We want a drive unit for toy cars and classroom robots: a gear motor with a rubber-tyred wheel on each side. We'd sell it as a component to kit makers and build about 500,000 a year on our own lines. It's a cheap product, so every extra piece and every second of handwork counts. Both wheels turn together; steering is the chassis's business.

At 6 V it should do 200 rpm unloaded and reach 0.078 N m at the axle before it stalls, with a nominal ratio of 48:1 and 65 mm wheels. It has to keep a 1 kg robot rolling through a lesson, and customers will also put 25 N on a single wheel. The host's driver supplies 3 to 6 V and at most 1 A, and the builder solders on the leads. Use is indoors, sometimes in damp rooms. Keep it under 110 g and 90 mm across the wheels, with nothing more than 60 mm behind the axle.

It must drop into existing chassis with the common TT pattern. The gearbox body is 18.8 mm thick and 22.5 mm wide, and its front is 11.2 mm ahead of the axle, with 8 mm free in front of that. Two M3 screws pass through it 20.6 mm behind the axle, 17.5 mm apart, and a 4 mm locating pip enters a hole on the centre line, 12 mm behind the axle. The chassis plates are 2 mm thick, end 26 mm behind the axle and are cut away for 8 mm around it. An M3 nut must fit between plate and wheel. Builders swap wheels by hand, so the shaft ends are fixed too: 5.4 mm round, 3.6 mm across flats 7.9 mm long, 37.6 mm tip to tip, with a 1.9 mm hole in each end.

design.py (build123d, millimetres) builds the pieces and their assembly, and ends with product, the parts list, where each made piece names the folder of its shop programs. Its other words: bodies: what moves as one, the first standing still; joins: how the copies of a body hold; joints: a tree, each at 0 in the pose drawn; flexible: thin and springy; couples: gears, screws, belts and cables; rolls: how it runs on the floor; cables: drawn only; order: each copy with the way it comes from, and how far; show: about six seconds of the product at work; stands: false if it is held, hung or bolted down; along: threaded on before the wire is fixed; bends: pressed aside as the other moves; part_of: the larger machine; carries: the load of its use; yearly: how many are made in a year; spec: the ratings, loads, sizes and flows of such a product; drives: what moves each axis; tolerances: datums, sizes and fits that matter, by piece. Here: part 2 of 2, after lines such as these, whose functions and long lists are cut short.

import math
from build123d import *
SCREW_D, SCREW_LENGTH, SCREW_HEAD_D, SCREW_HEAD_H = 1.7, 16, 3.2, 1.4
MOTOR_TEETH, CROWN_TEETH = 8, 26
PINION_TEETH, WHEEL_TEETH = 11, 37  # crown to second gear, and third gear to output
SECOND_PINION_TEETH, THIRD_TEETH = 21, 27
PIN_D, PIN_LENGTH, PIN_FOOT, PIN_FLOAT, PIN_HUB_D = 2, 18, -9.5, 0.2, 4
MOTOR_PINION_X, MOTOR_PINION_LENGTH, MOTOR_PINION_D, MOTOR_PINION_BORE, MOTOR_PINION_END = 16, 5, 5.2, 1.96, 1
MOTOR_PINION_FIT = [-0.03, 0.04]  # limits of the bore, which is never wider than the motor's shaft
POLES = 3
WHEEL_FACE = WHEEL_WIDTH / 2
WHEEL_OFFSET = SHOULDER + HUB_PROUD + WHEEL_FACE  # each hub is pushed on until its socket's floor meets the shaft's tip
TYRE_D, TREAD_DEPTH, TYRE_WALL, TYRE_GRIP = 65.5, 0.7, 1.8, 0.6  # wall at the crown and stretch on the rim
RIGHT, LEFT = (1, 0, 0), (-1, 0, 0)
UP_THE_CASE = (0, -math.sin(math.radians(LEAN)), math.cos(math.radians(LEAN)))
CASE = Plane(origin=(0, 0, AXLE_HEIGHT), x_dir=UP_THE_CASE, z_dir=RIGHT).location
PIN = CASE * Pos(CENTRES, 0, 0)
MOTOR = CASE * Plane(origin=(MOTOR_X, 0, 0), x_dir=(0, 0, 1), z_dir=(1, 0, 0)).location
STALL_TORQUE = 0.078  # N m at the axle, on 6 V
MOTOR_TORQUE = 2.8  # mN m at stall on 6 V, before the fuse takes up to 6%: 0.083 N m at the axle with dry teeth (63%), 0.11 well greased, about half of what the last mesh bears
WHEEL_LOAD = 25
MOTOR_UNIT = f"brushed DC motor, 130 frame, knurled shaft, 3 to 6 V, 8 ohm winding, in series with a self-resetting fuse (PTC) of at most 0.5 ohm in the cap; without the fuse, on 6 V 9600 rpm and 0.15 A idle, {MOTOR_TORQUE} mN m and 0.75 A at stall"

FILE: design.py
MOTOR_PARTS = {  # count, material, finish, grams each
    "Motor can": (1, "steel DC01", "zinc steel", 5.7),
    "Motor cap": (1, "PA6", "black plastic", 0.9),
    "Motor brush": (2, "phosphor bronze", "copper", 0.05),
    "Motor bush": (2, "sintered bronze", "bronze", 0.1),
    "Motor magnet": (2, "ferrite", "dark grey paint", 2.2),
    "Magnet spring": (1, "spring steel", "steel", 0.05),
    "Rotor shaft": (1, "stainless steel 420", "steel", 0.9),
    "Rotor stack": (1, "electrical steel M400-50A", "steel", 3.6),
    "Rotor spacer": (1, "PA6", "white plastic", 0.03),
    "Commutator core": (1, "PA6", "white plastic", 0.07),
    "Rotor coil": (3, "copper", "copper", 0.45),
    "Commutator segment": (3, "copper", "copper", 0.07),
}
MOTOR_COPIES = [f"{name}-{k + 1}" for name, (count, *_) in MOTOR_PARTS.items() for k in range(count)]
YELLOW_CASE, YELLOW_RIM, NATURAL = "#ddd234 plastic", "#f0cc14 plastic", "#f2f0e8 plastic"
AXLE_AT, PIN_AT, MOTOR_AT = (list(place.position) for place in (CASE, PIN, MOTOR))

product = {
    "name": "Gear motor with two rubber wheels",
    "yearly": 500000,
    "pieces": {
        "Gear housing": {"folder": "gear_housing", "material": "ABS", "finish": YELLOW_CASE},
        "Housing cover": {"folder": "housing_cover", "material": "ABS", "finish": YELLOW_CASE},
        "Motor pinion": {"folder": "motor_pinion", "material": "acetal (POM)", "finish": NATURAL},
        "Crown gear": {"folder": "crown_gear", "material": "acetal (POM)", "finish": NATURAL},
        "Second gear": {"folder": "second_gear", "material": "acetal (POM)", "finish": NATURAL},
        "Third gear": {"folder": "third_gear", "material": "acetal (POM)", "finish": NATURAL},
        "Output shaft": {"folder": "output_shaft", "material": "stainless steel 303", "finish": "steel"},
        "Output gear": {"folder": "output_gear", "material": "acetal (POM)", "finish": NATURAL},
        "Motor strap": {"folder": "motor_strap", "material": "PVC", "finish": "clear", "flexible": True},  # soft sheet, about 85 Shore A
        "Wheel rim": {"folder": "wheel_rim", "material": "ABS", "finish": YELLOW_RIM},
        "Tyre": {"folder": "tyre", "material": "TPE", "finish": "black rubber"},
        "Housing screw": {"bought": f"TAPPING {SCREW_D}x{SCREW_LENGTH}"},
        "Gear pin": {"bought": f"ISO2338 {PIN_D}x{PIN_LENGTH}"},
        **{name: {"bought": MOTOR_UNIT, "material": material, "finish": finish, "grams": grams, "flexible": name in ("Motor brush", "Magnet spring")}
           for name, (_, material, finish, grams) in MOTOR_PARTS.items()},
    },
    "bodies": {
        "gearbox": ["Gear housing-1"],
        "wheels": ["Output shaft-1", "Output gear-1", "Wheel rim-1", "Wheel rim-2", "Tyre-1", "Tyre-2"],
        "third gear": ["Third gear-1"],
        "second gear": ["Second gear-1"],
        "crown gear": ["Crown gear-1"],
        "rotor": ["Motor pinion-1", *[copy for copy in MOTOR_COPIES if copy.startswith(("Rotor", "Commutator"))]],
    },
    "joins": [
        ["Motor pinion-1", "Rotor shaft-1", "press"],  # on the knurl
        ["Gear pin-1", "Gear housing-1", "press"],
        ["Output gear-1", "Output shaft-1", "press"],  # moulded on the square, and shrunk on to it
        ["Wheel rim-1", "Output shaft-1", "press"],  # pushed on by hand: the flats drive, the crush ribs hold
        ["Wheel rim-2", "Output shaft-1", "press"],
        ["Tyre-1", "Wheel rim-1", "snap"],  # the beads drop in behind the lips; their 2.5% of stretch carries the torque
        ["Tyre-2", "Wheel rim-2", "snap"],
        ["Motor strap-1", "Gear housing-1", "snap"],  # stretched over the hook's lip
        ["Motor strap-1", "Housing cover-1", "snap"],
    ],
    "tolerances": {"Motor pinion": {"features": [{"at": [0, 0, MOTOR_PINION_LENGTH / 2], "size": MOTOR_PINION_FIT}]}},
    "joints": [
        {"name": "axle", "type": "hinge", "on": "gearbox", "moves": "wheels", "at": AXLE_AT, "axis": RIGHT},
        {"name": "third", "type": "hinge", "on": "gearbox", "moves": "third gear", "at": PIN_AT, "axis": RIGHT},
        {"name": "second", "type": "hinge", "on": "gearbox", "moves": "second gear", "at": AXLE_AT, "axis": RIGHT},
        {"name": "crown", "type": "hinge", "on": "gearbox", "moves": "crown gear", "at": PIN_AT, "axis": RIGHT},
        {"name": "rotor", "type": "hinge", "on": "gearbox", "moves": "rotor", "at": MOTOR_AT, "axis": UP_THE_CASE},
    ],
    "couples": [
        {"follows": "third", "drive": "axle", "ratio": -WHEEL_TEETH / PINION_TEETH, "between": ["Third gear-1", "Output gear-1"]},
        {"follows": "second", "drive": "third", "ratio": -THIRD_TEETH / SECOND_PINION_TEETH, "between": ["Second gear-1", "Third gear-1"]},
        {"follows": "crown", "drive": "second", "ratio": -WHEEL_TEETH / PINION_TEETH, "between": ["Crown gear-1", "Second gear-1"]},
        {"follows": "rotor", "drive": "crown", "ratio": CROWN_TEETH / MOTOR_TEETH, "between": ["Motor pinion-1", "Crown gear-1"]},
    ],
    "bends": [[f"Motor brush-{b}", f"Commutator segment-{k + 1}"] for b in (1, 2) for k in range(POLES)],
    "drives": [{"joint": "axle", "by": ["Motor can-1", "Rotor shaft-1"], "rated": 0.02, "peak": STALL_TORQUE, "speed": 1200, "brake": False}],
    "rolls": {"along": [0, -1, 0], "wheels": [["axle", "Tyre-1", "Tyre-2"]], "driven_by": "axle"},
    # Supply: one rail of 3 to 6 V DC from the host's H-bridge, 0.15 A idle and 0.75 A at stall, on leads that the user solders to the two tags.
    # The circuit runs tag, fuse, brush, commutator, coils, brush, tag; the fuse in the motor's cap is left out here. The unit is sold without leads, and has no board, brake or sensor.
    "cables": [],
    "order": [
        {"put": ["Gear housing-1"]},
        {"put": ["Gear pin-1"], "from": RIGHT, "travel": 20},
        {"put": ["Crown gear-1"], "from": RIGHT, "travel": 20},
        {"group": "motor", "steps": [{"put": MOTOR_COPIES}, {"put": ["Motor pinion-1"], "from": [-v for v in UP_THE_CASE], "travel": 10}]},
        {"put": ["@motor"], "from": RIGHT, "travel": 25},
        {"put": ["Second gear-1"], "from": RIGHT, "travel": 20},
        {"put": ["Third gear-1"], "from": RIGHT, "travel": 15},
        {"group": "output", "steps": [{"put": ["Output shaft-1"]}, {"put": ["Output gear-1"], "from": RIGHT, "travel": 25}]},  # the gear is moulded on, shown here as slid on
        {"put": ["@output"], "from": RIGHT, "travel": 35},
        {"put": ["Housing cover-1"], "from": RIGHT, "travel": 25},  # teeth, pin and journals are greased first; the grease is left out
        {"put": ["Housing screw-1", "Housing screw-2"], "from": LEFT, "travel": 25},
        {"put": ["Motor strap-1"], "from": UP_THE_CASE, "travel": 30},
        {"group": "right wheel", "steps": [{"put": ["Wheel rim-1"]}, {"put": ["Tyre-1"], "from": RIGHT, "travel": 30}]},  # a cone leads the beads over the lip
        {"put": ["@right wheel"], "from": RIGHT, "travel": 15},
        {"group": "left wheel", "steps": [{"put": ["Wheel rim-2"]}, {"put": ["Tyre-2"], "from": LEFT, "travel": 30}]},
        {"put": ["@left wheel"], "from": LEFT, "travel": 15},
    ],
    "show": [{"move": {"axle": 360}, "seconds": 3}, {"move": {"axle": 0}, "seconds": 3}],
    "stands": False,  # two M3 screws through the case hold it in its chassis
    "part_of": "wheeled hobby robot or toy car",
    "carries": [{"on": ["Gear housing-1", "Housing cover-1"], "newtons": WHEEL_LOAD}],
    "spec": {
        "grams": 103,
        "volts": 6,
        "size": [2 * (WHEEL_OFFSET + WHEEL_FACE), TYRE_D, None],
        "loads": [
            {"joint": "axle", "newton_metres": STALL_TORQUE},
            {"on": "Tyre-1", "newtons": WHEEL_LOAD, "way": [0, 0, 1], "at": [WHEEL_OFFSET, 0, 0]},
        ],
        "work": [{"drive": "rotor", "by": "motor", "out": "axle", "newtons": 1000 * STALL_TORQUE, "rated": MOTOR_TORQUE}],
    },
}
